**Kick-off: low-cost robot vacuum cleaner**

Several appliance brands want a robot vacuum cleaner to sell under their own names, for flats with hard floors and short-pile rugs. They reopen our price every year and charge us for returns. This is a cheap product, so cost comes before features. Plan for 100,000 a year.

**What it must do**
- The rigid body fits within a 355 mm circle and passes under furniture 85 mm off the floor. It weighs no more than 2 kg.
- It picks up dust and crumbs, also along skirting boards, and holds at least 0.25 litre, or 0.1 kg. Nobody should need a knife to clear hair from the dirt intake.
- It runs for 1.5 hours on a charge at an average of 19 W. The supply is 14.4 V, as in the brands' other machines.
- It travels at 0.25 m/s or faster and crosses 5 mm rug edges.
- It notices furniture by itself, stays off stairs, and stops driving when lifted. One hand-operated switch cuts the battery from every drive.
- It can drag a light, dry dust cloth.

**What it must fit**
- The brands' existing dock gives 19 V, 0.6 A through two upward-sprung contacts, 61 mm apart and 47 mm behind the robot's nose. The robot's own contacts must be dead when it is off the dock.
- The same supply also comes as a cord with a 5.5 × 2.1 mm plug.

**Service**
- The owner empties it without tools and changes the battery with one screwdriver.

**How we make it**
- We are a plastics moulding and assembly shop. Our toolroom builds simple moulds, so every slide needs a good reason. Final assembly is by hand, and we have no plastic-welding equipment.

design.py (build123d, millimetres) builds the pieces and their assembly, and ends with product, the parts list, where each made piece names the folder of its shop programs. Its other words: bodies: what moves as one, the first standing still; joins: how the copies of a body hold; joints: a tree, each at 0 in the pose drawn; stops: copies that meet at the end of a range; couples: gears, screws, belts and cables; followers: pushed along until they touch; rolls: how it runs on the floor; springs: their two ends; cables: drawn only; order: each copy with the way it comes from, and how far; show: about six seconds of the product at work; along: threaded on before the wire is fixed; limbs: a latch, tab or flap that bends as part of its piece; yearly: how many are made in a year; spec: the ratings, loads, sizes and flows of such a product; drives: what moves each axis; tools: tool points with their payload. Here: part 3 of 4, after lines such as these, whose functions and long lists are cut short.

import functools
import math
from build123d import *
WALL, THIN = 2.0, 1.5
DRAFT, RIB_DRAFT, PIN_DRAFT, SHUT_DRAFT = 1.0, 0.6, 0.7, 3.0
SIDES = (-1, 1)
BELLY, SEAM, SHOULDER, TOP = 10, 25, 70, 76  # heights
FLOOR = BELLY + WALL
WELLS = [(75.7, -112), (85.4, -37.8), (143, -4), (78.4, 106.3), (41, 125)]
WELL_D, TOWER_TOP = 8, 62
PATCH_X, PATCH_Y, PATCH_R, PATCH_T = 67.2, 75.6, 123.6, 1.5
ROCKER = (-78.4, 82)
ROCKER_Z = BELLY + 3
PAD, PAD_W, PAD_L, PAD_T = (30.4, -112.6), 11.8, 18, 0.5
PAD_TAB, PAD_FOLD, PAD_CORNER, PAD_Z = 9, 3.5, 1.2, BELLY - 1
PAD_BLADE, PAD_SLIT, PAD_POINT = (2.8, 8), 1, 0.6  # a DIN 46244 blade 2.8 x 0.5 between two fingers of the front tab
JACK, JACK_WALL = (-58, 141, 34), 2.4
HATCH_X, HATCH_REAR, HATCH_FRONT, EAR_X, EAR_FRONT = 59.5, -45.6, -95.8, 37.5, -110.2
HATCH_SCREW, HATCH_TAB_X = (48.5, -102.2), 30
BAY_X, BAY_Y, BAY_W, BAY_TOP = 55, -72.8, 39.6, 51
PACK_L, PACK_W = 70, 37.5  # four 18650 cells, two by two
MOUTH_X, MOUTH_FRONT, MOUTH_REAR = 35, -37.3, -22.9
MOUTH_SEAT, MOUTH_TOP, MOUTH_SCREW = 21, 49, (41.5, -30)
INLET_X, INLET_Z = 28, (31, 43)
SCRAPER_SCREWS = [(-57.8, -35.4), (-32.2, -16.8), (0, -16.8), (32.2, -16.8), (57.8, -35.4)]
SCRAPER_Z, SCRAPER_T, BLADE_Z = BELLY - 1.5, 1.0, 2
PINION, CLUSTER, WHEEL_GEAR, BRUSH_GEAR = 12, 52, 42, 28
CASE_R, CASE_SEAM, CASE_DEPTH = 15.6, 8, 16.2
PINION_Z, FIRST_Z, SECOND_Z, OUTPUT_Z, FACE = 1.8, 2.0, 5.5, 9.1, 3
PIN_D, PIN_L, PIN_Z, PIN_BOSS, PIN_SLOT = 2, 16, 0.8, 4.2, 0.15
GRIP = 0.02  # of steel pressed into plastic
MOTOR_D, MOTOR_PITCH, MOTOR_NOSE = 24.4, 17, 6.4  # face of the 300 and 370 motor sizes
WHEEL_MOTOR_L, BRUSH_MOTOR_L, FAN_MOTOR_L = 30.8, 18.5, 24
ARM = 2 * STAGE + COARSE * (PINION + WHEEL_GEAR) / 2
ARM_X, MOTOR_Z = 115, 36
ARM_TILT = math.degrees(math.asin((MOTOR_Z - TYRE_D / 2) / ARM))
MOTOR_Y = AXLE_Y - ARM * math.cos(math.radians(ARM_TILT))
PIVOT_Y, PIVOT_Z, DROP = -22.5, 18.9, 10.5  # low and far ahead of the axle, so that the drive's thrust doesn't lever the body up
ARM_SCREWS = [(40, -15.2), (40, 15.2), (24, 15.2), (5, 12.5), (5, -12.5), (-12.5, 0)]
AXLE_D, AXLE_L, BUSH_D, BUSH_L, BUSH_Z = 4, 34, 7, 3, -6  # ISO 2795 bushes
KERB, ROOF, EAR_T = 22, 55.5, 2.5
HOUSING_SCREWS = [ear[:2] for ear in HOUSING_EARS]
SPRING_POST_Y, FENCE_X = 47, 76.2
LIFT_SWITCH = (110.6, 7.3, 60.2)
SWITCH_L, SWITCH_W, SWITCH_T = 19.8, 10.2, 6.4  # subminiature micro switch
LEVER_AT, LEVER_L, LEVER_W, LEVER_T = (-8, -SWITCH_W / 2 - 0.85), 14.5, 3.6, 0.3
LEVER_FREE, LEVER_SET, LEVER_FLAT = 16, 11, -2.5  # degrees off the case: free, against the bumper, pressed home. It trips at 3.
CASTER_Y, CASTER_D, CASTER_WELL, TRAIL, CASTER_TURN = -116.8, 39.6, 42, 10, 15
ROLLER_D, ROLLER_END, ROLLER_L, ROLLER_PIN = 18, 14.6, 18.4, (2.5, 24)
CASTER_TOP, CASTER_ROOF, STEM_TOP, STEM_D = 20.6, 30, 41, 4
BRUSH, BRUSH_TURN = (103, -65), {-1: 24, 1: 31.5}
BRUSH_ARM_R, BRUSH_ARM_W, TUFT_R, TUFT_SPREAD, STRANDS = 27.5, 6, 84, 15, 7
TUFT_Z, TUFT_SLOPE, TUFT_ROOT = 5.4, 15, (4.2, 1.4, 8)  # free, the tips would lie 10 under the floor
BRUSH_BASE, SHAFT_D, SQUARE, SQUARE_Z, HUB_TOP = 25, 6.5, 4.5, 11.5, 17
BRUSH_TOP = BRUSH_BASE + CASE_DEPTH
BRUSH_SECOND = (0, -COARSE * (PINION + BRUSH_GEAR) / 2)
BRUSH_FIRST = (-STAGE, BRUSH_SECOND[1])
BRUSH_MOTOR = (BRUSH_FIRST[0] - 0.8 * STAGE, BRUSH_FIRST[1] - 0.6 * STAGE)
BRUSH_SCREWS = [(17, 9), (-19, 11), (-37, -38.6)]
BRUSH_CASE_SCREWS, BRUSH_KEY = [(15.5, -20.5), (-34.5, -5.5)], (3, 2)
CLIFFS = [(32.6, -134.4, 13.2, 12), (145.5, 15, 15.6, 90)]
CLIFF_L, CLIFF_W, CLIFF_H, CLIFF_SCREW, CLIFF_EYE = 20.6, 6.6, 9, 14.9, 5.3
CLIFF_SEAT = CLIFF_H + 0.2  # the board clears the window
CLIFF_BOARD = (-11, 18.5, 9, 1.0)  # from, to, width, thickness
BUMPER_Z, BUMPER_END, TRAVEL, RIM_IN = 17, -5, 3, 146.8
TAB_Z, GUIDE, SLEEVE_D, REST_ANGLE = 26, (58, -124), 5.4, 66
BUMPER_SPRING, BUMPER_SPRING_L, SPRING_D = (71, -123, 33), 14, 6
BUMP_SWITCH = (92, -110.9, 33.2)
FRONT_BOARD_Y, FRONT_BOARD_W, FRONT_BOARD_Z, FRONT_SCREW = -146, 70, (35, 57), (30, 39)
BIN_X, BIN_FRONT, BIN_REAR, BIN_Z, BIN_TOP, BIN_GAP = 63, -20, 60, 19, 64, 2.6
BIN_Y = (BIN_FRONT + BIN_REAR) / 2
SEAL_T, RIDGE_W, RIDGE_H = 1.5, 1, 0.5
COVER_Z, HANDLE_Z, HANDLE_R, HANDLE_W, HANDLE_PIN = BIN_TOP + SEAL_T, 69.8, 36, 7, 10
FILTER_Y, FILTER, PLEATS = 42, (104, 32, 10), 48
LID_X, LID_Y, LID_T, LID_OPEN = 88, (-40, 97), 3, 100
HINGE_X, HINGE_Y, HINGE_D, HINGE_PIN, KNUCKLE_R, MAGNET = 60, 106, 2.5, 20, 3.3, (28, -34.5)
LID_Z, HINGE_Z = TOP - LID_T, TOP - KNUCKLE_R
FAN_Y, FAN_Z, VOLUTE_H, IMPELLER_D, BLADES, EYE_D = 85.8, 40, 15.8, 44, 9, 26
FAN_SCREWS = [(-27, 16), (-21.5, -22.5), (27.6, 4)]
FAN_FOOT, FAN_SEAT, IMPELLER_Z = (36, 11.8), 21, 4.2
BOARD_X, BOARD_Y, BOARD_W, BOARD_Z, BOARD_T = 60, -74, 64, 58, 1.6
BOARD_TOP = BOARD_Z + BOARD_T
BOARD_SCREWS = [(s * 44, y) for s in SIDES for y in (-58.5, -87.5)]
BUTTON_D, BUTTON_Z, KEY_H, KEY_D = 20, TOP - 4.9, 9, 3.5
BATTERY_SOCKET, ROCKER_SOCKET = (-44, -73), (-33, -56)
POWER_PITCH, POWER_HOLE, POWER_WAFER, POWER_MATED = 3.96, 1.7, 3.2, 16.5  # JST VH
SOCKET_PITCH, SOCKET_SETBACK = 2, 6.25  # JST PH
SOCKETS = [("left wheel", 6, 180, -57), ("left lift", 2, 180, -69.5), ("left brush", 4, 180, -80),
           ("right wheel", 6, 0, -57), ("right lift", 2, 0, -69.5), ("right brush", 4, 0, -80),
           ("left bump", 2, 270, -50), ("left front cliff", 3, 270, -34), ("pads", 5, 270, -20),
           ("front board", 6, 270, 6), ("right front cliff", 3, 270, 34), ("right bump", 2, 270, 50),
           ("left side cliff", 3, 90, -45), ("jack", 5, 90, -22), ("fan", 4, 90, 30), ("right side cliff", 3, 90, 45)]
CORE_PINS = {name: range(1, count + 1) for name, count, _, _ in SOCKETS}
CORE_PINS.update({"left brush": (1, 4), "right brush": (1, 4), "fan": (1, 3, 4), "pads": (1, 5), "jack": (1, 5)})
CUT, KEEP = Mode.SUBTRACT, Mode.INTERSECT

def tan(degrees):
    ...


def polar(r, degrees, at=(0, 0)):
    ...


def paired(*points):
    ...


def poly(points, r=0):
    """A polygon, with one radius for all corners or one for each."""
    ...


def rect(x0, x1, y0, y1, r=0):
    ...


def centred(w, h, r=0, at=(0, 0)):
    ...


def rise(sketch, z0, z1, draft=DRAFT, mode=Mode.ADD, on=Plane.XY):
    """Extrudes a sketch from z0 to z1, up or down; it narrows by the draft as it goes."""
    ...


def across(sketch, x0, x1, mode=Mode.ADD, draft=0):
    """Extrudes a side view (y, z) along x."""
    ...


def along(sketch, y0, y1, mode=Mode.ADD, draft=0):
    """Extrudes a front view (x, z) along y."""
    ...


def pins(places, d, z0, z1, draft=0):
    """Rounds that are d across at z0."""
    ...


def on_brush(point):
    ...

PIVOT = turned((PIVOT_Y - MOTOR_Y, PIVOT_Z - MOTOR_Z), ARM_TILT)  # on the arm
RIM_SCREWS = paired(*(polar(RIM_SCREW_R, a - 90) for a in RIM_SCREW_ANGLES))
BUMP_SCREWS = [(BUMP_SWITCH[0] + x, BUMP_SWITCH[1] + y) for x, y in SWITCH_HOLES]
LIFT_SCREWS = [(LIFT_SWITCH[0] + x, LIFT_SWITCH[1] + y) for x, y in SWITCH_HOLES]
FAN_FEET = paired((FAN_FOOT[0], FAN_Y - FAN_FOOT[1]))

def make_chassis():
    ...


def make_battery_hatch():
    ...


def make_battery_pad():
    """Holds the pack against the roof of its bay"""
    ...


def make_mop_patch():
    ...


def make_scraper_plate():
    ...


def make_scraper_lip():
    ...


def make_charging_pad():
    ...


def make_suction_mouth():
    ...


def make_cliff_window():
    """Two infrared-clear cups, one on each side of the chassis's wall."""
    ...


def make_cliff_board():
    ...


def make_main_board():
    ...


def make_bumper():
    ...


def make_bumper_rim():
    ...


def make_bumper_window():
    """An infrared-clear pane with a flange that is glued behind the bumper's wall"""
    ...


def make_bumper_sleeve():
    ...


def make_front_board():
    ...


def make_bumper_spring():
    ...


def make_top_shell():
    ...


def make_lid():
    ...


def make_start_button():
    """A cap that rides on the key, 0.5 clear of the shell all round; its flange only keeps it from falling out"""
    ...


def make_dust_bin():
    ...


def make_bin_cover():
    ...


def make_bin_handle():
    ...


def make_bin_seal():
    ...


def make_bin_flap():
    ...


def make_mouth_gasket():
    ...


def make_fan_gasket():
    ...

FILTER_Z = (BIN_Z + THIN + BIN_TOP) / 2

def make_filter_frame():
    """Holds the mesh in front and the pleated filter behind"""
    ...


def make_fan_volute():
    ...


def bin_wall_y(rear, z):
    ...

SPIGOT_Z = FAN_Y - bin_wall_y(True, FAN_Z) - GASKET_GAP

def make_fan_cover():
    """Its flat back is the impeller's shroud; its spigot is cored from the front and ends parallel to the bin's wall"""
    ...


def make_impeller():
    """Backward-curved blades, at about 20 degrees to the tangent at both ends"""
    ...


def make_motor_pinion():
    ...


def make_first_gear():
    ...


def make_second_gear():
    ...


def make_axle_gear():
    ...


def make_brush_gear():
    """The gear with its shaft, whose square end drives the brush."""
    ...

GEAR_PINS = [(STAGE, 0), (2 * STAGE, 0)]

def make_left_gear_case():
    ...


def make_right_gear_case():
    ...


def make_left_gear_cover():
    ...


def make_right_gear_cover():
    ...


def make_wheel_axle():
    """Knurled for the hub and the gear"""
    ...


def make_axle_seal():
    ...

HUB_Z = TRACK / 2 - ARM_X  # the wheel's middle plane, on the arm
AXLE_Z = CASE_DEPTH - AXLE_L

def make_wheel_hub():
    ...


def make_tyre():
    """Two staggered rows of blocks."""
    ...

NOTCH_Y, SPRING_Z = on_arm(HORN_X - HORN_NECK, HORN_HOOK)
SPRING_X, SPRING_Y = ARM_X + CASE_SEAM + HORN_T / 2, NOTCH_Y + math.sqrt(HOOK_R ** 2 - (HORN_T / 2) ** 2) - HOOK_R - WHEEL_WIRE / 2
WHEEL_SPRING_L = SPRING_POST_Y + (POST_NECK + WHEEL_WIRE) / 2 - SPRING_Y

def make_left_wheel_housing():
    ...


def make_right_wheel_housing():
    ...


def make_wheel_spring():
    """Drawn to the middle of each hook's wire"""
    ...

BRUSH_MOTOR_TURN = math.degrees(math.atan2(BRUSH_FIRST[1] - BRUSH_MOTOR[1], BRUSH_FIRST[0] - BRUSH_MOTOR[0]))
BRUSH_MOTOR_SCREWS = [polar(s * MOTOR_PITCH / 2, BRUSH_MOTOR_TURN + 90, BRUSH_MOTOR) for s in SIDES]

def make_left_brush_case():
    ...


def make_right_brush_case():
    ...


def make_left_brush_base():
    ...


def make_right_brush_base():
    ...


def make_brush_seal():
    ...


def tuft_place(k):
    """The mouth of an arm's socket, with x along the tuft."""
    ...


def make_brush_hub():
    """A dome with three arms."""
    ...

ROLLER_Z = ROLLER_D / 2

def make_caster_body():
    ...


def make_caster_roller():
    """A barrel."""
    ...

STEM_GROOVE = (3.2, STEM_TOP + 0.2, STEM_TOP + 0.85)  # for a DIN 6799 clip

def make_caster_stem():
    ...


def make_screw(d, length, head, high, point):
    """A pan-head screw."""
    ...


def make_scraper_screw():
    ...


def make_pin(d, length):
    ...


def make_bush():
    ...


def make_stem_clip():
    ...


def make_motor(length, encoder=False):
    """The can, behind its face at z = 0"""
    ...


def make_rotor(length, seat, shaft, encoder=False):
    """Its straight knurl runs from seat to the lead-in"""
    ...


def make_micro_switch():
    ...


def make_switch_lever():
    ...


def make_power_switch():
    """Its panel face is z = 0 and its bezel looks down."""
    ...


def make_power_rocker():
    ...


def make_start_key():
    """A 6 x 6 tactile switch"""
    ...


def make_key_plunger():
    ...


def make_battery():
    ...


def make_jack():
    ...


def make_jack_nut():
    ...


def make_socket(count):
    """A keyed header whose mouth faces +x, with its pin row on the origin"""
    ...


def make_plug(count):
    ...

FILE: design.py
@functools.cache
def make_power_socket(count):
    """A header with a locking wall; z runs along its posts from the wafer's back"""
    w = count * POWER_PITCH
    with BuildPart() as p:
        rise(rect(-w / 2, w / 2, -4.8, 2), 0, POWER_WAFER, 0)
        rise(rect(-w / 2 + 1.2, w / 2 - 1.2, 2, 3.7), 0, 9.4, 0)
        rise(power_posts(count, 0), POWER_WAFER, 10.9, 0)
    return p.part


def power_posts(count, grip):
    return [centred(1.14 - grip, 1.14 - grip, at=((k - (count - 1) / 2) * POWER_PITCH, 0)).face() for k in range(count)]


@functools.cache
def make_power_plug(count):
    """A housing with a latch for the thumb"""
    w = count * POWER_PITCH
    with BuildPart() as p:
        rise(rect(-w / 2, w / 2, -4.6, 1.9, 0.4), POWER_WAFER, POWER_MATED, 0)
        across(poly([(1.8, 10.5), (3.9, 10.5), (3.9, 6), (4.9, 6), (5.6, POWER_MATED), (4.6, POWER_MATED), (4.2, 12), (1.8, 12)]), -2.4, 2.4)
        rise(power_posts(count, 2 * GRIP), POWER_WAFER, 11.5, 0, CUT)
    return p.part


@functools.cache
def make_receptacle():
    """It is pushed on to a charging pad's blade"""
    blade, high = PAD_BLADE
    with BuildPart() as p:
        rise(centred(blade + 1, PAD_T + 1.3, 0.6), 0, 6.4, 0)
        pins([(0, 0)], 1.8, 6.4, 12.5)
        rise(centred(blade + 0.2, PAD_T - GRIP), 0, 6.3, 0, CUT)
    return p.part


def bristle_tuft(bent):
    root, thick, depth = TUFT_ROOT
    slope = math.radians(TUFT_SLOPE)
    length = (TUFT_R - BRUSH_ARM_R) / math.cos(slope)
    at = lambda x, f: (x - 1.5 * bent * x / length, (f - 0.5) * (root + (TUFT_SPREAD - root) * x / length))
    fan = [at(0, 0)]
    for k in range(STRANDS):
        tip = length - 0.7 * (k * 7 % 3)
        fan += [at(tip, (k + 0.08 * (k > 0)) / STRANDS), at(tip, (k + 1 - 0.08 * (k < STRANDS - 1)) / STRANDS), at(length * (0.88 - 0.04 * (k % 3)), (k + 1) / STRANDS)]
    bend = (TUFT_Z - thick / 2 - 0.05) / (1 - math.cos(slope))
    with BuildSketch() as side:
        with BuildLine():
            arcs = [CenterArc((0, bend), bend + s * thick / 2, -90, TUFT_SLOPE) for s in SIDES]
            Polyline(arcs[0] @ 1, *(arc @ 1 + arc % 1 * length for arc in arcs), arcs[1] @ 1)
            Line(arcs[0] @ 0, arcs[1] @ 0)
        make_face()
    with BuildPart() as p:
        rise(poly([*fan[:-1], at(0, 1)]), -thick / 2, length if bent else thick / 2, 0)
        if bent:
            along(side.sketch, -TUFT_SPREAD, TUFT_SPREAD, KEEP)
        across(centred(root, thick, 0.3), -depth, 0)
    return p.part


@functools.cache
def make_bristle_tuft():
    return bristle_tuft(True)


@functools.cache
def make_pleated_filter():
    w, h, t = FILTER
    xs = [-w / 2 + 1 + k * (w - 2) / (2 * PLEATS) for k in range(2 * PLEATS + 1)]
    zigzag = [(x, -1.2 if k % 2 else 0.6 - t) for k, x in enumerate(xs)]
    with BuildPart() as p:
        rise(centred(w, h, 0.6), 0, -t, 0)
        rise(centred(w - 3, h - 3), 0, -t, 0, CUT)
        along(poly([*((x, z - 0.5) for x, z in zigzag), *((x, z + 0.9) for x, z in zigzag[::-1])]), -h / 2 + 1, h / 2 - 1)
    return p.part


@functools.cache
def make_prefilter_mesh():
    with BuildPart() as p:
        rise(centred(FILTER[0] - 3, FILTER[1] + 2, 2), WALL, WALL + 0.3, 0)
    return p.part


# ---- Places
UP, DOWN, FRONT, REAR = (0, 0, 1), (0, 0, -1), (0, -1, 0), (0, 1, 0)
OVER = Rot(180, 0, 0)
FAN = Plane((0, FAN_Y, FAN_Z), x_dir=(1, 0, 0), z_dir=FRONT).location
CASTER = Pos(0, CASTER_Y) * Rot(0, 0, CASTER_TURN)
ROLLER = CASTER * Pos(TRAIL, 0, ROLLER_Z) * Rot(90, 0, 0)
FILTER_AT = Plane((0, FILTER_Y + WALL, FILTER_Z), x_dir=(1, 0, 0), z_dir=FRONT).location
FRONT_BOARD = Plane((0, FRONT_BOARD_Y + 1, FRONT_BOARD_Z[0]), x_dir=(1, 0, 0), z_dir=FRONT).location
INLET_MID = sum(INLET_Z) / 2
FLAP_Y = bin_wall_y(False, INLET_MID) + THIN
JACK_LEAN = (JACK[2] - BELLY - 5) * tan(0.55)
ALL_CLIFFS = [(s * x, y, z, a if s > 0 else 180 - a) for s in SIDES for x, y, z, a in CLIFFS]


def arm(s):
    return Plane((s * ARM_X, MOTOR_Y, MOTOR_Z), x_dir=(0, *polar(1, -ARM_TILT)), z_dir=(1, 0, 0)).location


def in_arm(s, x, y, z, turn=0):
    return arm(s) * Pos(x, y, s * z) * Rot(0, 0, turn) * Rot(90 - 90 * s, 0, 0)


def brush(s):
    return Pos(s * BRUSH[0], BRUSH[1])


def in_brush(s, at, depth, turn=0):
    return brush(s) * Pos(s * at[0], at[1], BRUSH_TOP - depth) * Rot(0, 0, turn) * OVER


def leaning(y, z, way):
    """A place on a wall that leans like the bin's, with z toward the front (-1) or the rear (1)."""
    return Plane((0, y, z), x_dir=(-way, 0, 0), z_dir=(0, way, tan(SHUT_DRAFT))).location


def switch(s, at):
    return Pos(s * at[0], at[1], at[2]) * Rot(0, 90 - 90 * s, 0)


def lift_switch(s):
    return switch(s, LIFT_SWITCH)


def bump_switch(s):
    return switch(s, BUMP_SWITCH) * Rot(0, 180, 0)


def cliff_place(cliff, z):
    return Pos(cliff[0], cliff[1], cliff[2] + z) * Rot(0, 0, cliff[3])


def phases(last, axes, count):
    """Turns of the motor pinion, first and second gear at which they mesh with an output gear that stands at last."""
    out = [last]
    for (a, b), wheel in zip(((axes[3], axes[2]), (axes[2], axes[1]), (axes[1], axes[0])), (count, CLUSTER, CLUSTER)):
        way = math.degrees(math.atan2(b[1] - a[1], b[0] - a[0]))
        out.insert(0, way + 180 + 180 / PINION - (out[0] - way) * wheel / PINION)
    return out


ARM_AXES = [(0, 0), *GEAR_PINS, (ARM, 0)]
BRUSH_AXES = [BRUSH_MOTOR, BRUSH_FIRST, BRUSH_SECOND, (0, 0)]
ARM_PHASE = phases(0, ARM_AXES, WHEEL_GEAR)
BRUSH_PHASE = {s: phases(BRUSH_TURN[s], [(s * x, y) for x, y in BRUSH_AXES], BRUSH_GEAR) for s in SIDES}


def gear_places(k, z):
    """The four places of a gear that all drives share: left and right wheel, left and right brush."""
    return [in_arm(s, *ARM_AXES[k], z, ARM_PHASE[k]) for s in SIDES] + [in_brush(s, BRUSH_AXES[k], z, BRUSH_PHASE[s][k]) for s in SIDES]


def socket_place(way, place):
    x, y = polar(1, way)
    return Pos(round(x) * (BOARD_X - SOCKET_SETBACK) + abs(round(y)) * place,
               round(y) * (BOARD_W / 2 - SOCKET_SETBACK) + (BOARD_Y if round(y) else place), BOARD_TOP) * Rot(0, 0, way)


def upright(place):
    """A header that stands on its back at place, with its mouth along that place's z."""
    return place * Pos(2.4, 0, 1.35) * Rot(0, -90, 0)

EDGE_SOCKETS = {n: [socket_place(way, at) for _, count, way, at in SOCKETS if count == n] for n in (2, 3, 4, 5, 6)}
BATTERY_AT = Pos(*BATTERY_SOCKET, BOARD_Z) * Rot(0, 0, 180) * OVER  # its plug hangs 9.5 into the battery bay, beside the pack, with the latch to the rear
ROCKER_AT = Plane((ROCKER_SOCKET[0], ROCKER_SOCKET[1] + 4, BOARD_TOP + 4.8), x_dir=(-1, 0, 0), z_dir=REAR).location
RECEPTACLES = [Pos(x, y - (PAD_L - PAD_T) / 2, FLOOR + PAD_BLADE[1] - 6.2) for x, y in paired(PAD)]
CLIFF_SOCKETS = [upright(cliff_place(c, CLIFF_SEAT + CLIFF_BOARD[3]) * Rot(0, 0, 180)) for c in ALL_CLIFFS]  # the key's slot faces the board's screw
FRONT_SOCKET_Z = sum(FRONT_BOARD_Z) / 2 - 3
FRONT_SOCKET = upright(Plane((0, FRONT_BOARD_Y + 1, FRONT_SOCKET_Z), x_dir=UP, z_dir=REAR).location)

if __name__ == "__main__":
    screw, short_screw, long_screw = make_screw(2.9, 9.5, 5.5, 2.4, 2.3), make_screw(2.2, 6.5, 4.2, 1.8, 1.8), make_screw(2.2, 12, 4.2, 1.8, 1.8)
    motor_screw = make_screw(2.5, 4, 5, 2.1, 0.3)
    motor_holes = [(0, s * MOTOR_PITCH / 2) for s in SIDES]
    assembly = Compound(children=[
        Pos() * make_chassis(),  # Chassis-1
        Pos() * make_top_shell(),  # Top shell-1
        *[Pos(x, y, TOWER_TOP - WALL) * OVER * screw for x, y in paired(*WELLS)],  # Shell screw
        Pos() * make_lid(),  # Lid-1
        *[Pos(x - HINGE_PIN / 2, HINGE_Y, HINGE_Z) * Rot(0, 90, 0) * make_pin(HINGE_D, HINGE_PIN) for x in (-HINGE_X, HINGE_X)],  # Lid pin
        *[Pos(*MAGNET, z) * make_pin(6, 3) for z in (LID_Z - 5.6, LID_Z - 2.4)],  # Lid magnet
        Pos(0, BOARD_Y) * make_start_button(),  # Start button-1
        Pos() * make_battery_hatch(),  # Battery hatch-1
        *[Pos(x, y, FLOOR + 0.6) * OVER * screw for x, y in paired(HATCH_SCREW)],  # Hatch screw
        Pos(0, BAY_Y, FLOOR) * make_battery_pad(),  # Battery pad-1
        Pos(0, BAY_Y, BAY_TOP - PACK_W / 2) * make_battery(),  # Battery-1
        Pos(0, 0, BELLY - PATCH_T) * make_mop_patch(),  # Mop patch-1
        *[Pos(x, y, PAD_Z) * make_charging_pad() for x, y in paired(PAD)],  # Charging pad
        *[at * make_receptacle() for at in RECEPTACLES],  # Pad receptacle
        Pos(*ROCKER, ROCKER_Z) * make_power_switch(),  # Power switch-1
        Pos(*ROCKER, ROCKER_Z) * make_power_rocker(),  # Power rocker-1
        Pos(JACK[0], JACK[1] - JACK_LEAN, JACK[2]) * Rot(-90, 0, 0) * make_jack(),  # Charging jack-1
        Pos(JACK[0], JACK[1] - JACK_WALL + JACK_LEAN, JACK[2]) * Rot(90, 0, 0) * make_jack_nut(),  # Jack nut-1
        Pos() * make_suction_mouth(),  # Suction mouth-1
        *[Pos(x, y, MOUTH_SEAT + WALL) * screw for x, y in paired(MOUTH_SCREW)],  # Mouth screw
        leaning(MOUTH_REAR - (INLET_MID - MOUTH_SEAT) * tan(SHUT_DRAFT), INLET_MID, 1) * make_mouth_gasket(),  # Mouth gasket-1
        Pos() * make_scraper_lip(),  # Scraper lip-1
        Pos(0, 0, SCRAPER_Z - SCRAPER_T) * make_scraper_plate(),  # Scraper plate-1
        *[Pos(x, y, SCRAPER_Z - SCRAPER_T) * OVER * make_scraper_screw() for x, y in SCRAPER_SCREWS],  # Scraper screw
        *[cliff_place(c, 0) * make_cliff_window() for c in ALL_CLIFFS],  # Cliff window
        *[cliff_place(c, CLIFF_SEAT) * make_cliff_board() for c in ALL_CLIFFS],  # Cliff sensor board
        *[cliff_place(c, CLIFF_SEAT + CLIFF_BOARD[3]) * Pos(CLIFF_SCREW, 0) * short_screw for c in ALL_CLIFFS],  # Cliff screw
        *[at * make_socket(3) for at in CLIFF_SOCKETS],  # Cliff socket
        CASTER * make_caster_body(),  # Caster body-1
        CASTER * make_caster_stem(),  # Caster stem-1
        CASTER * Pos(0, 0, STEM_GROOVE[1]) * make_stem_clip(),  # Stem clip-1
        ROLLER * make_caster_roller(),  # Caster roller-1
        ROLLER * Pos(0, 0, -ROLLER_PIN[1] / 2) * make_pin(*ROLLER_PIN),  # Roller pin-1
        arm(-1) * make_left_gear_case(),  # Left gear case-1
        arm(1) * make_right_gear_case(),  # Right gear case-1
        arm(-1) * make_left_gear_cover(),  # Left gear cover-1
        arm(1) * make_right_gear_cover(),  # Right gear cover-1
        *[in_arm(s, x, y, CASE_SEAM + THIN) * short_screw for s in SIDES for x, y in ARM_SCREWS],  # Gear case screw
        *[in_arm(s, 0, 0, 0, 90 - 90 * s) * make_motor(WHEEL_MOTOR_L, True) for s in SIDES],  # Wheel motor
        *[at * make_rotor(WHEEL_MOTOR_L, PINION_Z, PINION_Z + FACE + 0.4, True) for at in gear_places(0, 0)[:2]],  # Wheel motor rotor
        *[in_arm(s, x, y, THIN) * motor_screw for s in SIDES for x, y in motor_holes],  # Motor screw
        *[in_brush(s, at, THIN) * motor_screw for s in SIDES for at in BRUSH_MOTOR_SCREWS],  # Motor screw
        *[FAN * Pos(x, y, THIN) * motor_screw for x, y in motor_holes],  # Motor screw
        *[at * make_motor_pinion() for at in gear_places(0, PINION_Z)],  # Motor pinion
        *[at * make_first_gear() for at in gear_places(1, FIRST_Z)],  # First gear
        *[at * make_second_gear() for at in gear_places(2, SECOND_Z)],  # Second gear
        *[at * make_pin(PIN_D, PIN_L) for k in (1, 2) for at in gear_places(k, PIN_Z)],  # Gear pin
        *[in_arm(s, ARM, 0, OUTPUT_Z) * make_axle_gear() for s in SIDES],  # Axle gear
        *[in_arm(s, ARM, 0, AXLE_Z) * make_wheel_axle() for s in SIDES],  # Wheel axle
        *[in_arm(s, ARM, 0, z) * make_bush() for z in (BUSH_Z, CASE_DEPTH - BUSH_L) for s in SIDES],  # Axle bush
        *[in_arm(s, ARM, 0, BUSH_Z - 1) * make_axle_seal() for s in SIDES],  # Axle seal
        *[in_arm(s, ARM, 0, HUB_Z) * make_wheel_hub() for s in SIDES],  # Wheel hub
        *[in_arm(s, ARM, 0, HUB_Z, ARM_TILT) * make_tyre() for s in SIDES],  # Tyre
        Pos() * make_left_wheel_housing(),  # Left wheel housing-1
        Pos() * make_right_wheel_housing(),  # Right wheel housing-1
        *[Pos(x, y, KERB + EAR_T) * screw for x, y in paired(*HOUSING_SCREWS)],  # Housing screw
        *[Pos(s * SPRING_X, SPRING_Y, SPRING_Z) * Rot(-90, 0, 0) * make_wheel_spring() for s in SIDES],  # Wheel spring
        *[Pos(s * SPRING_X, SPRING_POST_Y, SPRING_Z + 0.5) * screw for s in SIDES],  # Spring screw
        *[lift_switch(s) * make_micro_switch() for s in SIDES],  # Lift switch
        *[lift_switch(s) * Pos(LEVER_AT) * Rot(0, 0, -LEVER_FREE) * make_switch_lever() for s in SIDES],  # Lift switch lever
        *[bump_switch(s) * make_micro_switch() for s in SIDES],  # Bump switch
        *[bump_switch(s) * Pos(LEVER_AT) * Rot(0, 0, -LEVER_SET) * make_switch_lever() for s in SIDES],  # Bump switch lever
        *[Pos(x, y, LIFT_SWITCH[2] + SWITCH_T / 2) * long_screw for x, y in paired(*LIFT_SCREWS)],  # Switch screw
        *[Pos(x, y, BUMP_SWITCH[2] + SWITCH_T / 2) * long_screw for x, y in paired(*BUMP_SCREWS)],  # Switch screw
        brush(-1) * make_left_brush_case(),  # Left brush case-1
        brush(1) * make_right_brush_case(),  # Right brush case-1
        brush(-1) * make_left_brush_base(),  # Left brush base-1
        brush(1) * make_right_brush_base(),  # Right brush base-1
        *[Pos(x, y, BRUSH_BASE + THIN + WALL) * screw for x, y in paired(*map(on_brush, BRUSH_SCREWS))],  # Brush drive screw
        *[Pos(x, y, BRUSH_BASE) * OVER * short_screw for x, y in paired(*map(on_brush, BRUSH_CASE_SCREWS))],  # Brush case screw
        *[in_brush(s, BRUSH_MOTOR, 0, 90 + s * (90 + BRUSH_MOTOR_TURN)) * make_motor(BRUSH_MOTOR_L) for s in SIDES],  # Brush motor
        *[at * make_rotor(BRUSH_MOTOR_L, PINION_Z, PINION_Z + FACE + 0.4) for at in gear_places(0, 0)[2:]],  # Brush motor rotor
        *[in_brush(s, (0, 0), OUTPUT_Z, BRUSH_TURN[s]) * make_brush_gear() for s in SIDES],  # Brush gear
        *[brush(s) * Pos(0, 0, HUB_TOP) * make_brush_seal() for s in SIDES],  # Brush seal
        *[brush(s) * Rot(0, 0, BRUSH_TURN[s]) * make_brush_hub() for s in SIDES],  # Brush hub
        *[brush(s) * Rot(0, 0, BRUSH_TURN[s]) * tuft_place(k) * make_bristle_tuft() for s in SIDES for k in range(3)],  # Bristle tuft
        *[brush(s) * Pos(0, 0, SQUARE_Z - THIN) * OVER * short_screw for s in SIDES],  # Brush screw
        FAN * make_fan_volute(),  # Fan volute-1
        FAN * make_fan_cover(),  # Fan cover-1
        FAN * make_impeller(),  # Impeller-1
        FAN * make_motor(FAN_MOTOR_L),  # Fan motor-1
        FAN * make_rotor(FAN_MOTOR_L, IMPELLER_Z, IMPELLER_Z + 7.3),  # Fan motor rotor-1
        *[FAN * Pos(x, y, VOLUTE_H + THIN) * short_screw for x, y in FAN_SCREWS],  # Fan cover screw
        *[Pos(x, y, FAN_SEAT + WALL + 0.05) * screw for x, y in FAN_FEET],  # Fan screw
        leaning(FAN_Y - SPIGOT_Z, FAN_Z, -1) * make_fan_gasket(),  # Fan gasket-1
        Pos() * make_dust_bin(),  # Dust bin-1
        leaning(FLAP_Y, INLET_MID, 1) * make_bin_flap(),  # Bin flap-1
        FILTER_AT * make_filter_frame(),  # Filter frame-1
        FILTER_AT * make_prefilter_mesh(),  # Prefilter mesh-1
        FILTER_AT * make_pleated_filter(),  # Pleated filter-1
        Pos() * make_bin_cover(),  # Bin cover-1
        Pos(0, 0, COVER_Z - SEAL_T) * make_bin_seal(),  # Bin seal-1
        Pos(0, BIN_Y, HANDLE_Z) * make_bin_handle(),  # Bin handle-1
        *[Pos(s * (HANDLE_R + 6.1 - HANDLE_PIN), BIN_Y, HANDLE_Z) * Rot(0, s * 90, 0) * make_pin(PIN_D, HANDLE_PIN) for s in SIDES],  # Handle pin
        Pos() * make_bumper(),  # Bumper-1
        Pos() * make_bumper_rim(),  # Bumper rim-1
        *[Pos(x, y, BUMPER_Z + 0.1) * OVER * short_screw for x, y in RIM_SCREWS],  # Rim screw
        Pos() * make_bumper_window(),  # Bumper window-1
        *[Pos(x, y, TAB_Z - 0.2) * make_bumper_sleeve() for x, y in paired(GUIDE)],  # Bumper sleeve
        *[Pos(x, y, TAB_Z + WALL + 1.5) * screw for x, y in paired(GUIDE)],  # Sleeve screw
        *[Pos(x, y - BUMPER_SPRING_L, z) * Rot(-90, 0, 0) * make_bumper_spring() for x, y, z in paired(BUMPER_SPRING)],  # Bumper spring
        FRONT_BOARD * make_front_board(),  # Front sensor board-1
        *[Pos(x, FRONT_BOARD_Y + 1, z) * Rot(-90, 0, 0) * short_screw for x, z in paired(FRONT_SCREW)],  # Front board screw
        FRONT_SOCKET * make_socket(6),  # Front socket-1
        Pos(0, BOARD_Y, BOARD_Z) * make_main_board(),  # Main board-1
        *[Pos(x, y, BOARD_TOP) * screw for x, y in BOARD_SCREWS],  # Board screw
        Pos(0, BOARD_Y, BOARD_TOP) * make_start_key(),  # Start key-1
        Pos(0, BOARD_Y, BOARD_TOP) * make_key_plunger(),  # Start key plunger-1
        BATTERY_AT * make_power_socket(3),  # Battery socket-1
        BATTERY_AT * make_power_plug(3),  # Battery plug-1
        ROCKER_AT * make_power_socket(2),  # Rocker socket-1
        ROCKER_AT * make_power_plug(2),  # Rocker plug-1
        *[at * make_socket(2) for at in EDGE_SOCKETS[2]],  # Two-pin socket
        *[at * make_socket(3) for at in EDGE_SOCKETS[3]],  # Three-pin socket
        *[at * make_socket(4) for at in EDGE_SOCKETS[4]],  # Four-pin socket
        *[at * make_socket(5) for at in EDGE_SOCKETS[5]],  # Five-pin socket
        *[at * make_socket(6) for at in EDGE_SOCKETS[6]],  # Six-pin socket
        *[at * make_plug(2) for at in EDGE_SOCKETS[2]],  # Two-pin plug
        *[at * make_plug(3) for at in EDGE_SOCKETS[3] + CLIFF_SOCKETS],  # Three-pin plug
        *[at * make_plug(4) for at in EDGE_SOCKETS[4]],  # Four-pin plug
        *[at * make_plug(5) for at in EDGE_SOCKETS[5]],  # Five-pin plug
        *[at * make_plug(6) for at in [*EDGE_SOCKETS[6], FRONT_SOCKET]],  # Six-pin plug
    ])


# ---- The product
HANDS = [(-1, 1, "left"), (1, 2, "right")]  # side, number of its copies, name
BLACK, GLOSS, DARK_PANE = "#232327 plastic", "#141416 plastic", "#1a1216 plastic"
WORDS = {2: "Two", 3: "Three", 4: "Four", 5: "Five", 6: "Six"}
MICRO_SWITCH = "subminiature hinge-lever micro switch 30 V 0.1 A, 0.5 N, with return spring"


def made(name, material, finish=None, **more):
    return {name: {"folder": name.lower().replace(" ", "_"), "material": material, **({"finish": finish} if finish else {}), **more}}


def bought(what, *names, **more):
    return {name: {"bought": what, **more} for name in names}


def motor(what, name, grams):
    tapped = [{"male": False, "d": 2.5, "pitch": 0.45, "from": [0, s * MOTOR_PITCH / 2, 0], "to": [0, s * MOTOR_PITCH / 2, -3.5]} for s in SIDES]
    return {**bought(what, name, material="steel", finish="zinc steel", grams=grams, threads=tapped),
            **bought(what, f"{name} rotor", material="steel", finish="steel")}


def copies(name, last, first=1):
    return [f"{name}-{k}" for k in range(first, last + 1)]


def share(name, each, n):
    """The copies that belong to the n-th unit."""
    return copies(name, n * each, (n - 1) * each + 1)


def xyz(place, *point):
    return [round(v, 3) for v in (place * Pos(*point)).position]


def way_of(place, *way):
    return [round(v, 4) for v in (place * Pos(*way)).position - place.position]


def put(way, travel, *names):
    return {"put": list(names), "from": list(way), "travel": travel}


def group(name, first, *steps):
    return {"group": name, "steps": [{"put": [first]}, *steps]}


def hinge(name, on, at, axis, **more):
    return {"name": name, "type": "hinge", "on": on, "moves": name, "at": list(at), "axis": list(axis), **more}


def slide(name, at, axis, travel, **more):
    return {"name": name, "type": "slide", "on": "frame", "moves": name, "at": list(at), "axis": list(axis), "range": [0, travel], **more}


pieces = {
    **made("Chassis", "ABS", BLACK), **made("Top shell", "ABS", BLACK), **made("Lid", "ABS", GLOSS), **made("Battery hatch", "ABS", BLACK),
    **made("Start button", "PC", "#d8d8dc plastic"), **made("Mop patch", "fabric", "#17171a fabric"),  # the patch is nylon hook tape
    **made("Charging pad", "brass C260", "nickel", set=True), **made("Suction mouth", "ABS", "#e8801a plastic"),
    **made("Mouth gasket", "foam", "black foam"), **made("Fan gasket", "foam", "black foam"), **made("Bin seal", "foam", "black foam"),
    **made("Battery pad", "foam", "black foam"),
    **made("Scraper lip", "rubber EPDM", "black rubber"), **made("Scraper plate", "stainless steel 304", "stainless steel"),
    **made("Cliff window", "PC", DARK_PANE), **made("Bumper window", "PC", DARK_PANE),
    **made("Cliff sensor board", "FR4"), **made("Front sensor board", "FR4"), **made("Main board", "FR4"),
    **made("Caster body", "acetal (POM)", GLOSS), **made("Caster roller", "PA6", BLACK), **made("Caster stem", "stainless steel 304", "stainless steel"),
    **{k: v for hand in ("Left", "Right") for part in ("gear case", "gear cover", "wheel housing", "brush case", "brush base")
       for k, v in made(f"{hand} {part}", "acetal (POM)" if part == "brush base" else "ABS", GLOSS).items()},
    **made("Motor pinion", "acetal (POM)", "white plastic"), **made("First gear", "PA6", "#e9e2cf plastic"), **made("Second gear", "acetal (POM)", "white plastic"),
    **made("Axle gear", "PA6", "#e9e2cf plastic"), **made("Brush gear", "PA6", BLACK), **made("Wheel axle", "stainless steel 304", "stainless steel"),
    **made("Axle seal", "felt", "grey felt"), **made("Brush seal", "felt", "grey felt"),
    **made("Wheel hub", "ABS", GLOSS), **made("Tyre", "TPE", "#2c2c2f rubber"), **made("Brush hub", "TPU", BLACK),
    **made("Wheel spring", "stainless steel 304", "stainless steel"), **made("Bumper spring", "stainless steel 304", "stainless steel"),  # the wheel springs are wound with their turns just apart, without initial tension
    **made("Fan volute", "ABS", BLACK), **made("Fan cover", "ABS", BLACK), **made("Impeller", "PA6-GF30", "#b9b9b4 plastic"),
    **made("Dust bin", "ABS", "clear"), **made("Bin cover", "ABS", "#4a5560 plastic"), **made("Bin handle", "ABS", "#e8801a plastic"),
    **made("Bin flap", "rubber EPDM", "grey rubber", flexible=True), **made("Filter frame", "ABS", "#4a5560 plastic"),
    **made("Bumper", "ABS", BLACK), **made("Bumper rim", "ABS", BLACK), **made("Bumper sleeve", "acetal (POM)", "white plastic"),
    **bought("TAPPING 2.9x9.5", "Shell screw", "Hatch screw", "Mouth screw", "Housing screw", "Spring screw", "Brush drive screw", "Fan screw", "Sleeve screw",
             "Board screw", finish="blackened steel"),
    **bought("TAPPING 2.2x6.5", "Cliff screw", "Gear case screw", "Brush case screw", "Brush screw", "Fan cover screw", "Rim screw", "Front board screw",
             finish="blackened steel"),
    **bought("TAPPING 2.2x12", "Switch screw"), **bought("ISO7045 M2.5x4", "Motor screw"),  # the motor screws are ordered with a nylon locking patch
    **bought("countersunk thread-forming screw 2 x 6.5", "Scraper screw", material="steel", finish="blackened steel", grams=0.15,
             threads=[{"male": True, "d": 2, "pitch": -0.8, "from": [0, 0, -0.8], "to": [0, 0, -6.5]}]),
    **bought("ISO2338 2x16", "Gear pin"), **bought("ISO2338 2.5x20", "Lid pin"), **bought("ISO2338 2.5x24", "Roller pin"),
    **bought("knurled pin 2 x 10", "Handle pin", material="stainless steel", finish="stainless steel", grams=0.25),
    **bought("MAGNET 6x3", "Lid magnet"), **bought("DIN6799 3.2", "Stem clip"), **bought("JACK 5.5x2.1", "Charging jack"), **bought("ISO4035 M8x1", "Jack nut"),
    **bought("oil-filled sintered bronze bush 4 x 7 x 3", "Axle bush", material="sintered bronze", finish="bronze", grams=0.5),
    **motor("brushed DC motor 370, 14.4 V, 5800 rpm, 2.5 mNm, 1.5 W, knurled shaft, with Hall encoder and suppression capacitor", "Wheel motor", 56),
    **motor("brushed DC motor 310, 14.4 V, 6500 rpm, 1 mNm, 0.7 W, knurled shaft, with suppression capacitor", "Brush motor", 26),
    **motor("brushless DC motor 2424 with built-in driver, limited to 1.9 A, and Hall sensors, 14.4 V, 18000 rpm, 4.5 mNm, 8.5 W, knurled shaft", "Fan motor", 44),
    **bought(MICRO_SWITCH, "Lift switch", "Bump switch", material="PBT", finish="black plastic", grams=1.8),
    **bought(MICRO_SWITCH, "Lift switch lever", "Bump switch lever", material="stainless steel", finish="stainless steel", grams=0.15),
    **bought("snap-in rocker switch KCD1, 21 x 15, 6 A", "Power switch", "Power rocker", material="PA6", finish=GLOSS, grams=2),
    **bought("tactile switch 6 x 6 x 9, 1.6 N", "Start key", "Start key plunger", material="PA6", finish="black plastic", grams=0.15),
    **bought("lithium-ion battery pack 14.4 V 2.2 Ah, four 18650 cells, with protection board and thermistor", "Battery", material="PVC",
             finish="#2456c8 plastic", grams=190),
    **bought("tuft of 0.15 nylon bristles, fused at the root", "Bristle tuft", material="PA6", finish="white plastic", grams=0.3, flexible=True),
    **bought("pleated filter 104 x 32 x 10, 48 pleats, class E11", "Pleated filter", material="paper", finish="white paper", grams=5),
    **bought("nylon filter mesh, 100 threads an inch", "Prefilter mesh", material="fabric", finish="#9fb4d0 fabric", grams=0.3),
    **bought("JST B3P-VH connector header, 10 A", "Battery socket", material="PA6", finish="white plastic", grams=0.9),
    **bought("JST VHR-3N latching connector plug, 10 A", "Battery plug", material="PA6", finish="white plastic", grams=1.1),
    **bought("JST B2PS-VH connector header, 10 A", "Rocker socket", material="PA6", finish="white plastic", grams=0.7),
    **bought("JST VHR-2N latching connector plug, 10 A", "Rocker plug", material="PA6", finish="white plastic", grams=0.8),
    **bought("crimped push-on receptacle 2.8 x 0.5, DIN 46247", "Pad receptacle", material="brass C260", finish="tin", grams=0.25),
    **bought("JST B3B-PH connector header, 2 A", "Cliff socket", material="PA6", finish="white plastic", grams=0.2),
    **bought("JST B6B-PH connector header, 2 A", "Front socket", material="PA6", finish="white plastic", grams=0.4),
    **{k: v for n, word in WORDS.items() for kind, what in (("socket", f"JST S{n}B-PH connector header, 2 A"), ("plug", f"JST PHR-{n} keyed connector plug, 2 A"))
       for k, v in bought(what, f"{word}-pin {kind}", material="PA6", finish="white plastic", grams=0.07 * n).items()},
}

# Every plug with its socket, that socket's board, and its place
PLUGS = [(f"{WORDS[n]}-pin plug-{k}", f"{WORDS[n]}-pin socket-{k}", "Main board-1", at) for n in WORDS for k, at in enumerate(EDGE_SOCKETS[n], 1)]
PLUGS += [(f"Three-pin plug-{len(EDGE_SOCKETS[3]) + k}", f"Cliff socket-{k}", f"Cliff sensor board-{k}", at) for k, at in enumerate(CLIFF_SOCKETS, 1)]
POWER_PLUGS = [(f"{name} plug-1", f"{name} socket-1", "Main board-1", at) for name, at in (("Battery", BATTERY_AT), ("Rocker", ROCKER_AT))]
FRONT_PLUG = (f"Six-pin plug-{len(EDGE_SOCKETS[6]) + 1}", "Front socket-1", "Front sensor board-1", FRONT_SOCKET)


def plug_in(plug):
    return put(way_of(plug[3], 1, 0, 0), 6, plug[0])


bodies = {
    "frame": ["Chassis-1"],
    "bumper": ["Bumper-1", "Bumper rim-1", "Bumper window-1", "Front sensor board-1", *FRONT_PLUG[:2], *copies("Rim screw", 6), *copies("Front board screw", 2)],
    "caster": ["Caster body-1", "Caster stem-1", "Stem clip-1", "Roller pin-1"],
    "caster roller": ["Caster roller-1"],
    "fan": ["Fan motor rotor-1", "Impeller-1"],
    "lid": ["Lid-1", "Lid magnet-2"],
    "bin": ["Dust bin-1", "Bin flap-1", "Filter frame-1", "Prefilter mesh-1", "Pleated filter-1", "Bin cover-1", "Bin seal-1", *copies("Handle pin", 2)],
    "bin handle": ["Bin handle-1"],
    "start button": ["Start button-1", "Start key plunger-1"],
    "rocker": ["Power rocker-1"],
}
joints = [
    slide("bumper", (0, GUIDE[1], TAB_Z), REAR, TRAVEL),  # hit at one side it also skews by a degree, and trips that side's switch first
    hinge("caster", "frame", (0, CASTER_Y, CASTER_ROOF), UP),
    hinge("caster roller", "caster", xyz(ROLLER, 0, 0, 0), way_of(ROLLER, 0, 0, 1)),
    hinge("fan", "frame", (0, FAN_Y, FAN_Z), REAR),
    hinge("lid", "frame", (0, HINGE_Y, HINGE_Z), (-1, 0, 0), range=[0, LID_OPEN], holds_by="hand"),  # shut, the magnets hold it; open, its weight
    slide("bin", (0, BIN_Y, BIN_Z), UP, 70, comes_out=True, holds_by="hand", after={"lid": LID_OPEN}),
    hinge("bin handle", "bin", (0, BIN_Y, HANDLE_Z), (-1, 0, 0), range=[0, 180], holds_by="hand", after={"lid": LID_OPEN}),
    slide("start button", (0, BOARD_Y, BOARD_TOP + KEY_H), DOWN, 0.3, holds_by=["Start key-1", "Start key plunger-1"]),
    hinge("rocker", "frame", (*ROCKER, ROCKER_Z), (1, 0, 0), range=[0, 20], holds_by=["Power switch-1", "Power rocker-1"]),
]
joins = [
    ["Mop patch-1", "Chassis-1", "glue"], ["Power switch-1", "Chassis-1", "snap"], ["Mouth gasket-1", "Suction mouth-1", "glue"], ["Fan gasket-1", "Fan cover-1", "glue"],
    ["Lid magnet-1", "Top shell-1", "glue"], ["Lid magnet-2", "Lid-1", "glue"], ["Bumper window-1", "Bumper-1", "glue"],
    ["Caster stem-1", "Caster body-1", "press"], ["Roller pin-1", "Caster body-1", "snap"], ["Stem clip-1", "Caster stem-1", "snap"],
    ["Impeller-1", "Fan motor rotor-1", "press"], ["Battery pad-1", "Battery hatch-1", "glue"],
    ["Bin flap-1", "Dust bin-1", "glue"], ["Bin cover-1", "Dust bin-1", "snap"], ["Bin seal-1", "Bin cover-1", "glue"], ["Prefilter mesh-1", "Filter frame-1", "glue"],
    ["Filter frame-1", "Dust bin-1", "snap"],
    # The pleated filter is only pushed in by hand, and the bin's ribs keep it there
    ["Pleated filter-1", "Filter frame-1", "press"], ["Start key-1", "Main board-1", "solder"], ["Start button-1", "Start key plunger-1", "press"],
    *[[window, "Chassis-1", "glue"] for window in copies("Cliff window", 4)],
    # A plug is pushed in by hand and held by its socket's friction pips
    *[join for plug, socket, board, _ in [*PLUGS, *POWER_PLUGS, FRONT_PLUG] for join in ([plug, socket, "press"], [socket, board, "solder"])],
]
stops = [
    {"joint": "bumper", "at": 0, "between": ["Bumper-1", "Bumper sleeve-1"]}, {"joint": "bumper", "at": TRAVEL, "between": ["Bumper-1", "Bumper sleeve-1"]},
    {"joint": "lid", "at": 0, "between": ["Lid-1", "Top shell-1"]}, {"joint": "lid", "at": LID_OPEN, "between": ["Lid-1", "Top shell-1"]},
    {"joint": "bin", "at": 0, "between": ["Dust bin-1", "Top shell-1"]},
    {"joint": "bin handle", "at": 0, "between": ["Bin handle-1", "Bin cover-1"]}, {"joint": "bin handle", "at": 180, "between": ["Bin handle-1", "Bin cover-1"]},
]
drives = [{"joint": "fan", "by": ["Fan motor-1", "Fan motor rotor-1"], "rated": 0.0045, "peak": 0.012, "speed": 18000 * 6}]
couples, followers, springs, arm_steps, brush_steps = [], [], [], [], []

for s, n, hand in HANDS:
    out, back = (s, 0, 0), (-s, 0, 0)
    case, cover, housing, brush_box, base = (f"{hand.title()} {part}-1" for part in ("gear case", "gear cover", "wheel housing", "brush case", "brush base"))
    swing = f"{hand} suspension"
    bodies[swing] = [case, cover, f"Wheel motor-{n}", f"Gear pin-{n}", f"Gear pin-{n + 4}", f"Axle bush-{n}", f"Axle bush-{n + 2}", f"Axle seal-{n}",
                     *share("Motor screw", 2, n), *share("Gear case screw", 6, n)]
    bodies[f"{hand} wheel"] = [f"{part}-{n}" for part in ("Wheel axle", "Axle gear", "Wheel hub", "Tyre")]
    bodies[f"{hand} brush"] = [f"Brush gear-{n}", f"Brush hub-{n}", f"Brush screw-{n}", *share("Bristle tuft", 3, n)]
    joints += [hinge(swing, "frame", xyz(arm(s), *PIVOT, 0), (-1, 0, 0), range=[0, DROP], lifted=True),
               hinge(f"{hand} wheel", swing, xyz(in_arm(s, ARM, 0, HUB_Z), 0, 0, 0), (1, 0, 0)),
               hinge(f"{hand} brush", "frame", xyz(brush(s), 0, 0, BRUSH_BASE), (0, 0, -s))]
    for unit, k, on, axis, output, count in (("wheel", n, swing, (1, 0, 0), f"Axle gear-{n}", WHEEL_GEAR),
                                             ("brush", n + 2, "frame", (0, 0, -s), f"Brush gear-{n}", BRUSH_GEAR)):
        rotor, drive = f"{unit.title()} motor rotor-{n}", f"{hand} {unit}"
        for index, stage, gear, wheel_teeth in ((2, "second gear", f"Second gear-{k}", count), (1, "first gear", f"First gear-{k}", CLUSTER),
                                                (0, "motor", f"Motor pinion-{k}", CLUSTER)):
            name = f"{hand} {unit} {stage}"
            bodies[name] = [gear] + [rotor] * (index == 0)
            joints.append(hinge(name, on, xyz(gear_places(index, FIRST_Z)[k - 1], 0, 0, 0), axis))
            couples.append({"follows": name, "drive": drive, "ratio": -wheel_teeth / PINION, "between": [gear, output]})
            drive, output = name, gear
        joins.append([f"Motor pinion-{k}", rotor, "press"])
    # Wheels are geared 65.7 to 1 and brushes 43.8 to 1; the three stages lose a quarter of the torque.
    drives += [{"joint": f"{hand} wheel", "by": [f"Wheel motor-{n}", f"Wheel motor rotor-{n}"], "rated": 0.12, "peak": 0.4, "speed": 530},
               {"joint": f"{hand} brush", "by": [f"Brush motor-{n}", f"Brush motor rotor-{n}"], "rated": 0.03, "peak": 0.1, "speed": 890}]
    for kind, place, pusher, drawn in (("lift", lift_switch(s), case, LEVER_FREE), ("bump", bump_switch(s), "Bumper-1", LEVER_SET)):
        name, lever = f"{hand} {kind} switch", f"{kind.title()} switch lever-{n}"
        bodies[name] = [lever]
        joints.append(hinge(name, "frame", xyz(place, *LEVER_AT, 0), way_of(place, 0, 0, 1), range=[drawn - LEVER_FREE, drawn - LEVER_FLAT]))
        followers.append({"joint": name, "between": [lever, pusher], "toward": -1})
    stops += [{"joint": swing, "at": 0, "between": [case, housing]}, {"joint": swing, "at": DROP, "between": [cover, housing]}]
    springs += [{"copy": f"Wheel spring-{n}", "from": [swing, [s * SPRING_X, SPRING_Y, SPRING_Z]], "to": ["frame", [s * SPRING_X, SPRING_Y + WHEEL_SPRING_L, SPRING_Z]]},
                {"copy": f"Bumper spring-{n}", "from": ["bumper", [s * BUMPER_SPRING[0], BUMPER_SPRING[1] - BUMPER_SPRING_L, BUMPER_SPRING[2]]],
                 "to": ["frame", [s * BUMPER_SPRING[0], BUMPER_SPRING[1], BUMPER_SPRING[2]]]}]
    # The tyre is stretched over its hub's ridge, and the charging pad's two tabs are folded over
    joins += [[f"Axle gear-{n}", f"Wheel axle-{n}", "press"], [f"Wheel hub-{n}", f"Wheel axle-{n}", "press"], [f"Tyre-{n}", f"Wheel hub-{n}", "press"],
              [f"Axle bush-{n}", case, "press"], [f"Axle bush-{n + 2}", cover, "press"], [f"Charging pad-{n}", "Chassis-1", "stake"],
              [f"Lid pin-{n}", "Top shell-1", "snap"], [f"Handle pin-{n}", "Bin cover-1", "press"], [f"Pad receptacle-{n}", f"Charging pad-{n}", "press"],
              *([f"Gear pin-{n + k}", box, "press"] for k, box in ((0, case), (4, case), (2, brush_box), (6, brush_box))),
              *([f"Brush hub-{n}", tuft, "overmould"] for tuft in share("Bristle tuft", 3, n))]
    arm_steps += [
        group(f"{hand} wheel", f"Wheel hub-{n}", put(out, 25, f"Tyre-{n}")),
        group(f"{hand} cover", cover, put(back, 15, f"Axle bush-{n + 2}")),
        group(f"{hand} axle", f"Wheel axle-{n}", put(out, 10, f"Axle gear-{n}")),
        group(f"{hand} arm", case, put(back, 25, f"Axle bush-{n}"), put(back, 40, f"Wheel motor-{n}", f"Wheel motor rotor-{n}"), put(out, 15, *share("Motor screw", 2, n)),
              put(out, 15, f"Motor pinion-{n}"), put(out, 20, f"Gear pin-{n}", f"Gear pin-{n + 4}"), put(out, 20, f"First gear-{n}"), put(out, 20, f"Second gear-{n}"),
              put(out, 40, f"@{hand} axle"), put(out, 20, f"@{hand} cover"), put(out, 20, *share("Gear case screw", 6, n)),
              put(back, 35, f"Axle seal-{n}"), put(back, 45, f"@{hand} wheel")),
        put(UP, 70, f"@{hand} arm"), put(UP, 60, housing), put(UP, 60, *share("Housing screw", 3, n)),
        {"put": [f"Wheel spring-{n}"], "path": [[0, 0, 0.9], [0, -1.7, 0], [0, 0, 15]]}, put(UP, 20, f"Spring screw-{n}"),
        put(UP, 20, f"Lift switch-{n}", f"Lift switch lever-{n}"), put(UP, 25, *share("Switch screw", 2, n))]
    brush_steps += [
        group(f"{hand} brush drive", brush_box, put(UP, 15, f"Brush motor-{n}", f"Brush motor rotor-{n}"), put(DOWN, 25, *share("Motor screw", 2, n + 2)),
              put(DOWN, 20, f"Motor pinion-{n + 2}"), put(DOWN, 25, f"Gear pin-{n + 2}", f"Gear pin-{n + 6}"), put(DOWN, 20, f"First gear-{n + 2}"),
              put(DOWN, 20, f"Second gear-{n + 2}"), put(DOWN, 20, f"Brush gear-{n}"), put(DOWN, 25, base), put(DOWN, 12, *share("Brush case screw", 2, n))),
        put(UP, 60, f"@{hand} brush drive"), put(UP, 50, *share("Brush drive screw", 3, n)),
        # The hub is moulded round its tufts, not put on them
        {"group": f"{hand} brush", "steps": [{"put": share("Bristle tuft", 3, n)}, put(UP, 15, f"Brush hub-{n}")]}]

# Springs and bump levers go in at their fitted size: the fitter stretches or presses them first. Leads are soldered or crimped to their units beforehand,
# and each loom is pressed into its clips when it is plugged in
order = [
    {"put": ["Chassis-1"]},
    put(DOWN, 15, *copies("Charging pad", 2)), put(UP, 10, *copies("Pad receptacle", 2)), put(DOWN, 25, "Power switch-1", "Power rocker-1"),
    put(UP, 50, *copies("Cliff window", 4)),
    *[step for k in range(1, 5) for step in (group(f"cliff sensor {k}", f"Cliff sensor board-{k}", put(UP, 5, f"Cliff socket-{k}")), put(UP, 40, f"@cliff sensor {k}"))],
    put(UP, 45, *copies("Cliff screw", 4)),
    group("roller", "Caster roller-1", put(way_of(ROLLER, 0, 0, 1), 25, "Roller pin-1")),
    group("caster", "Caster body-1", put(UP, 12, "Caster stem-1"), put(DOWN, 20, "@roller")),
    put(DOWN, 40, "@caster"), put(way_of(CASTER, -1, 0, 0), 10, "Stem clip-1"),
    group("mouth", "Suction mouth-1", put(REAR, 6, "Mouth gasket-1")), put(UP, 55, "@mouth"), put(UP, 50, *copies("Mouth screw", 2)),
    put(UP, 35, "Charging jack-1"), put(FRONT, 14, "Jack nut-1"),
    *[put(UP, 35, f"Bump switch-{n}", f"Bump switch lever-{n}") for n in (1, 2)], put(UP, 40, *copies("Switch screw", 8, 5)),
    *brush_steps, *arm_steps,
    group("fan", "Fan volute-1", put(REAR, 20, "Fan motor-1", "Fan motor rotor-1"), put(FRONT, 25, *share("Motor screw", 2, 5)), put(FRONT, 20, "Impeller-1"),
          put(FRONT, 10, "Fan cover-1"), put(FRONT, 15, *copies("Fan cover screw", 3)), put(FRONT, 8, "Fan gasket-1")),
    put(UP, 65, "@fan"), put(UP, 60, *copies("Fan screw", 2)),
    group("main board", "Main board-1", put(UP, 8, *(p[1] for p in PLUGS if p[2] == "Main board-1")), put(UP, 8, "Start key-1", "Start key plunger-1"),
          put(UP, 12, "Rocker socket-1"), put(DOWN, 12, "Battery socket-1")),
    put(UP, 25, "@main board"), put(UP, 25, *copies("Board screw", 4)), *map(plug_in, PLUGS), put(REAR, 8.5, "Rocker plug-1"),
    group("front sensor", "Front sensor board-1", put(REAR, 5, "Front socket-1")),
    group("bumper", "Bumper-1", put(REAR, 160, "Bumper window-1"), put(REAR, 145, "@front sensor"), put(REAR, 150, *copies("Front board screw", 2)),
          put(REAR, 135, *copies("Bumper spring", 2))),
    put(UP, 60, "@bumper"), put(UP, 50, *copies("Bumper sleeve", 2)), put(UP, 55, *copies("Sleeve screw", 2)), plug_in(FRONT_PLUG),
    put(DOWN, 20, "Bumper rim-1"), put(DOWN, 25, *copies("Rim screw", 6)),
    put(UP, 10, "Start button-1"), group("top", "Top shell-1", put(UP, 10, "Lid magnet-1")), put(UP, 65, "@top"), put(DOWN, 65, *copies("Shell screw", 10)),
    put(DOWN, 12, "Scraper lip-1"), put(DOWN, 12, "Scraper plate-1"), put(DOWN, 16, *copies("Scraper screw", 5)), put(DOWN, 12, "Mop patch-1"),
    put(DOWN, 45, "Battery plug-1"), put(DOWN, 55, "Battery-1"), group("hatch", "Battery hatch-1", put(UP, 5, "Battery pad-1")),
    {"put": ["@hatch"], "turn": {"at": [0, HATCH_REAR, FLOOR], "axis": [1, 0, 0], "angle": 11}, "path": [[0, -1.9, -0.3], [0, 0, -16]]},
    put(DOWN, 25, *copies("Hatch screw", 2)),
    put(DOWN, 20, *copies("Brush seal", 2)), put(DOWN, 20, "@left brush"), put(DOWN, 20, "@right brush"), put(DOWN, 18, *copies("Brush screw", 2)),
    group("filter", "Filter frame-1", put(FRONT, 5, "Prefilter mesh-1"), put(REAR, 14, "Pleated filter-1")),
    group("bin cover", "Bin cover-1", put(DOWN, 8, "Bin seal-1"), put(UP, 8, "Bin handle-1"), put((-1, 0, 0), 12, "Handle pin-1"), put((1, 0, 0), 12, "Handle pin-2")),
    group("bin", "Dust bin-1", {"put": ["Bin flap-1"], "path": [[0, 6, 0], [0, 0, 40]]}, put(UP, 48, "@filter"), put(UP, 10, "@bin cover")), put(UP, 62, "@bin"),
    group("lid", "Lid-1", put(DOWN, 6, "Lid magnet-2"), put((-1, 0, 0), 30, "Lid pin-1"), put((1, 0, 0), 30, "Lid pin-2")), put(UP, 10, "@lid"),
]


#   VBAT, 14.4 V, 1.3 A running and 3.5 A with every motor at its limit: 10 A battery plug, 4 A fuse, 10 A rocker plug, all on 0.5 mm2 leads.
#     The rocker is the stop: it parts battery and charger from every drive.
#   CHARGE, from a 19 V 0.6 A dock (pad leads) or adapter (jack lead), each through a diode of its own and then a 1 A fuse. A CN3704 step-down charger
#     gives 0.5 A, then 16.8 V, watches the pack's thermistor and ends the charge by itself, on the battery's side of the rocker.
#     The controller reads dock and adapter on two inputs, and keeps the drives off while the adapter is in.
#   +3V3, 0.3 A from a step-down converter on VBAT: controller, encoders, cliff and front sensors, buzzer, lamp.
#   Wheel motors: one DRV8870 bridge each, limited to 0.44 A; motor and both Hall channels in the six-core wheel loom.
#   Brush motors (0.3 A stalled) and fan (0.85 A, 1.9 A at most): one low-side MOSFET, diode and shunt each; the fan's loom has a third core for its tacho.
#     The right brush motor has VBAT on its plus tag and the left one on its minus tag, so that both brushes sweep toward the mouth.
#   Lift and bump switches: controller inputs with pull-ups, two-core looms to the common and normally open tags.
#   Cliff boards: three-core looms. Front board: six-core loom. Both run pin for pin.
def core(d, colour, points):
    """A wire through (body, place, direction) points; where no direction is given it runs on toward the next."""
    places = [Vector(p[1]) for p in points]
    ways = [Vector(p[2]) if len(p) > 2 else (places[k + 1] - places[k]).normalized() + (places[k] - places[k - 1]).normalized() for k, p in enumerate(points)]
    return {"d": d, "finish": f"{colour} plastic", "through": [[p[0], [round(v, 2) for v in at], [round(v, 3) for v in way.normalized()]] for p, at,
            way in zip(points, places, ways)]}


def bundle(count, d):
    """Where each core lies in a loom: sideways and upward from its middle."""
    if count == 3:
        return [polar(0.58 * d, a) for a in (210, 90, -30)]
    rows = 2 if count > 3 else 1
    return [((k // rows - (count / rows - 1) / 2) * d, (k % rows - (rows - 1) / 2) * d) for k in range(count)]


def loom(colours, starts, route, ends, d=1.0):
    """Cores that leave their own starts, run side by side along route, and part again to their ends."""
    line = [Vector(p[1]) for p in (starts[0][-1], *route, ends[0][0])]
    wires = []
    for colour, start, end, (u, v) in zip(colours.split(), starts, ends, bundle(len(ends), d)):
        shared = []
        for (body, at), before, after in zip(route, line, line[2:]):
            side = Vector(UP).cross(after - before).normalized()
            shared.append((body, Vector(at) + side * u + (after - before).normalized().cross(side) * v))
        wires.append(core(d, colour, [*start, *shared, *end]))
    return wires


def plug_pins(place, count, arrives=False, body="frame"):
    return [[(body, xyz(place, SOCKET_SETBACK + 1.8, (k - (count - 1) / 2) * SOCKET_PITCH, 2.4), way_of(place, -1 if arrives else 1, 0, 0))] for k in range(count)]


def board_pins(name):
    row = next(plug_pins(socket_place(way, at), count) for what, count, way, at in SOCKETS if what == name)
    return [row[k - 1] for k in CORE_PINS[name]]


def run(s, *points):
    """Points on the frame, given for the right side."""
    return [("frame", (s * p[0], p[1], p[2]), *([(s * p[3][0], *p[3][1:])] if len(p) > 3 else [])) for p in points]


def clipped(*clips, up=0):
    """A point before and behind each clip."""
    return [(*polar(k, way, (x, y)), z + up) for x, y, z, way, _ in clips for k in (-2.5, 2.5)]


def power_pins(place, count, way):
    return [[("frame", xyz(place, (k - (count - 1) / 2) * POWER_PITCH, 0, POWER_MATED), way_of(place, 0, 0, way))] for k in range(count)]


def pack_lead(x):
    """It leaves the pack's end and hangs in a loop, which is long enough to unplug with the pack out."""
    y = BAY_Y + 10
    return run(-1, (PACK_L / 2, y, 28 + x - PACK_L / 2, OUTWARD), (x, y, 28, DOWN), (x, y, 21, DOWN), (x, y - 7, 14, FRONT), (x, y - 14, 21, UP))


OUTWARD = (1, 0, 0)
PAIR, TRIPLE, SIX = "red black", "red black yellow", "red black yellow green blue white"
FAN_TAIL = FAN_Y + FAN_MOTOR_L
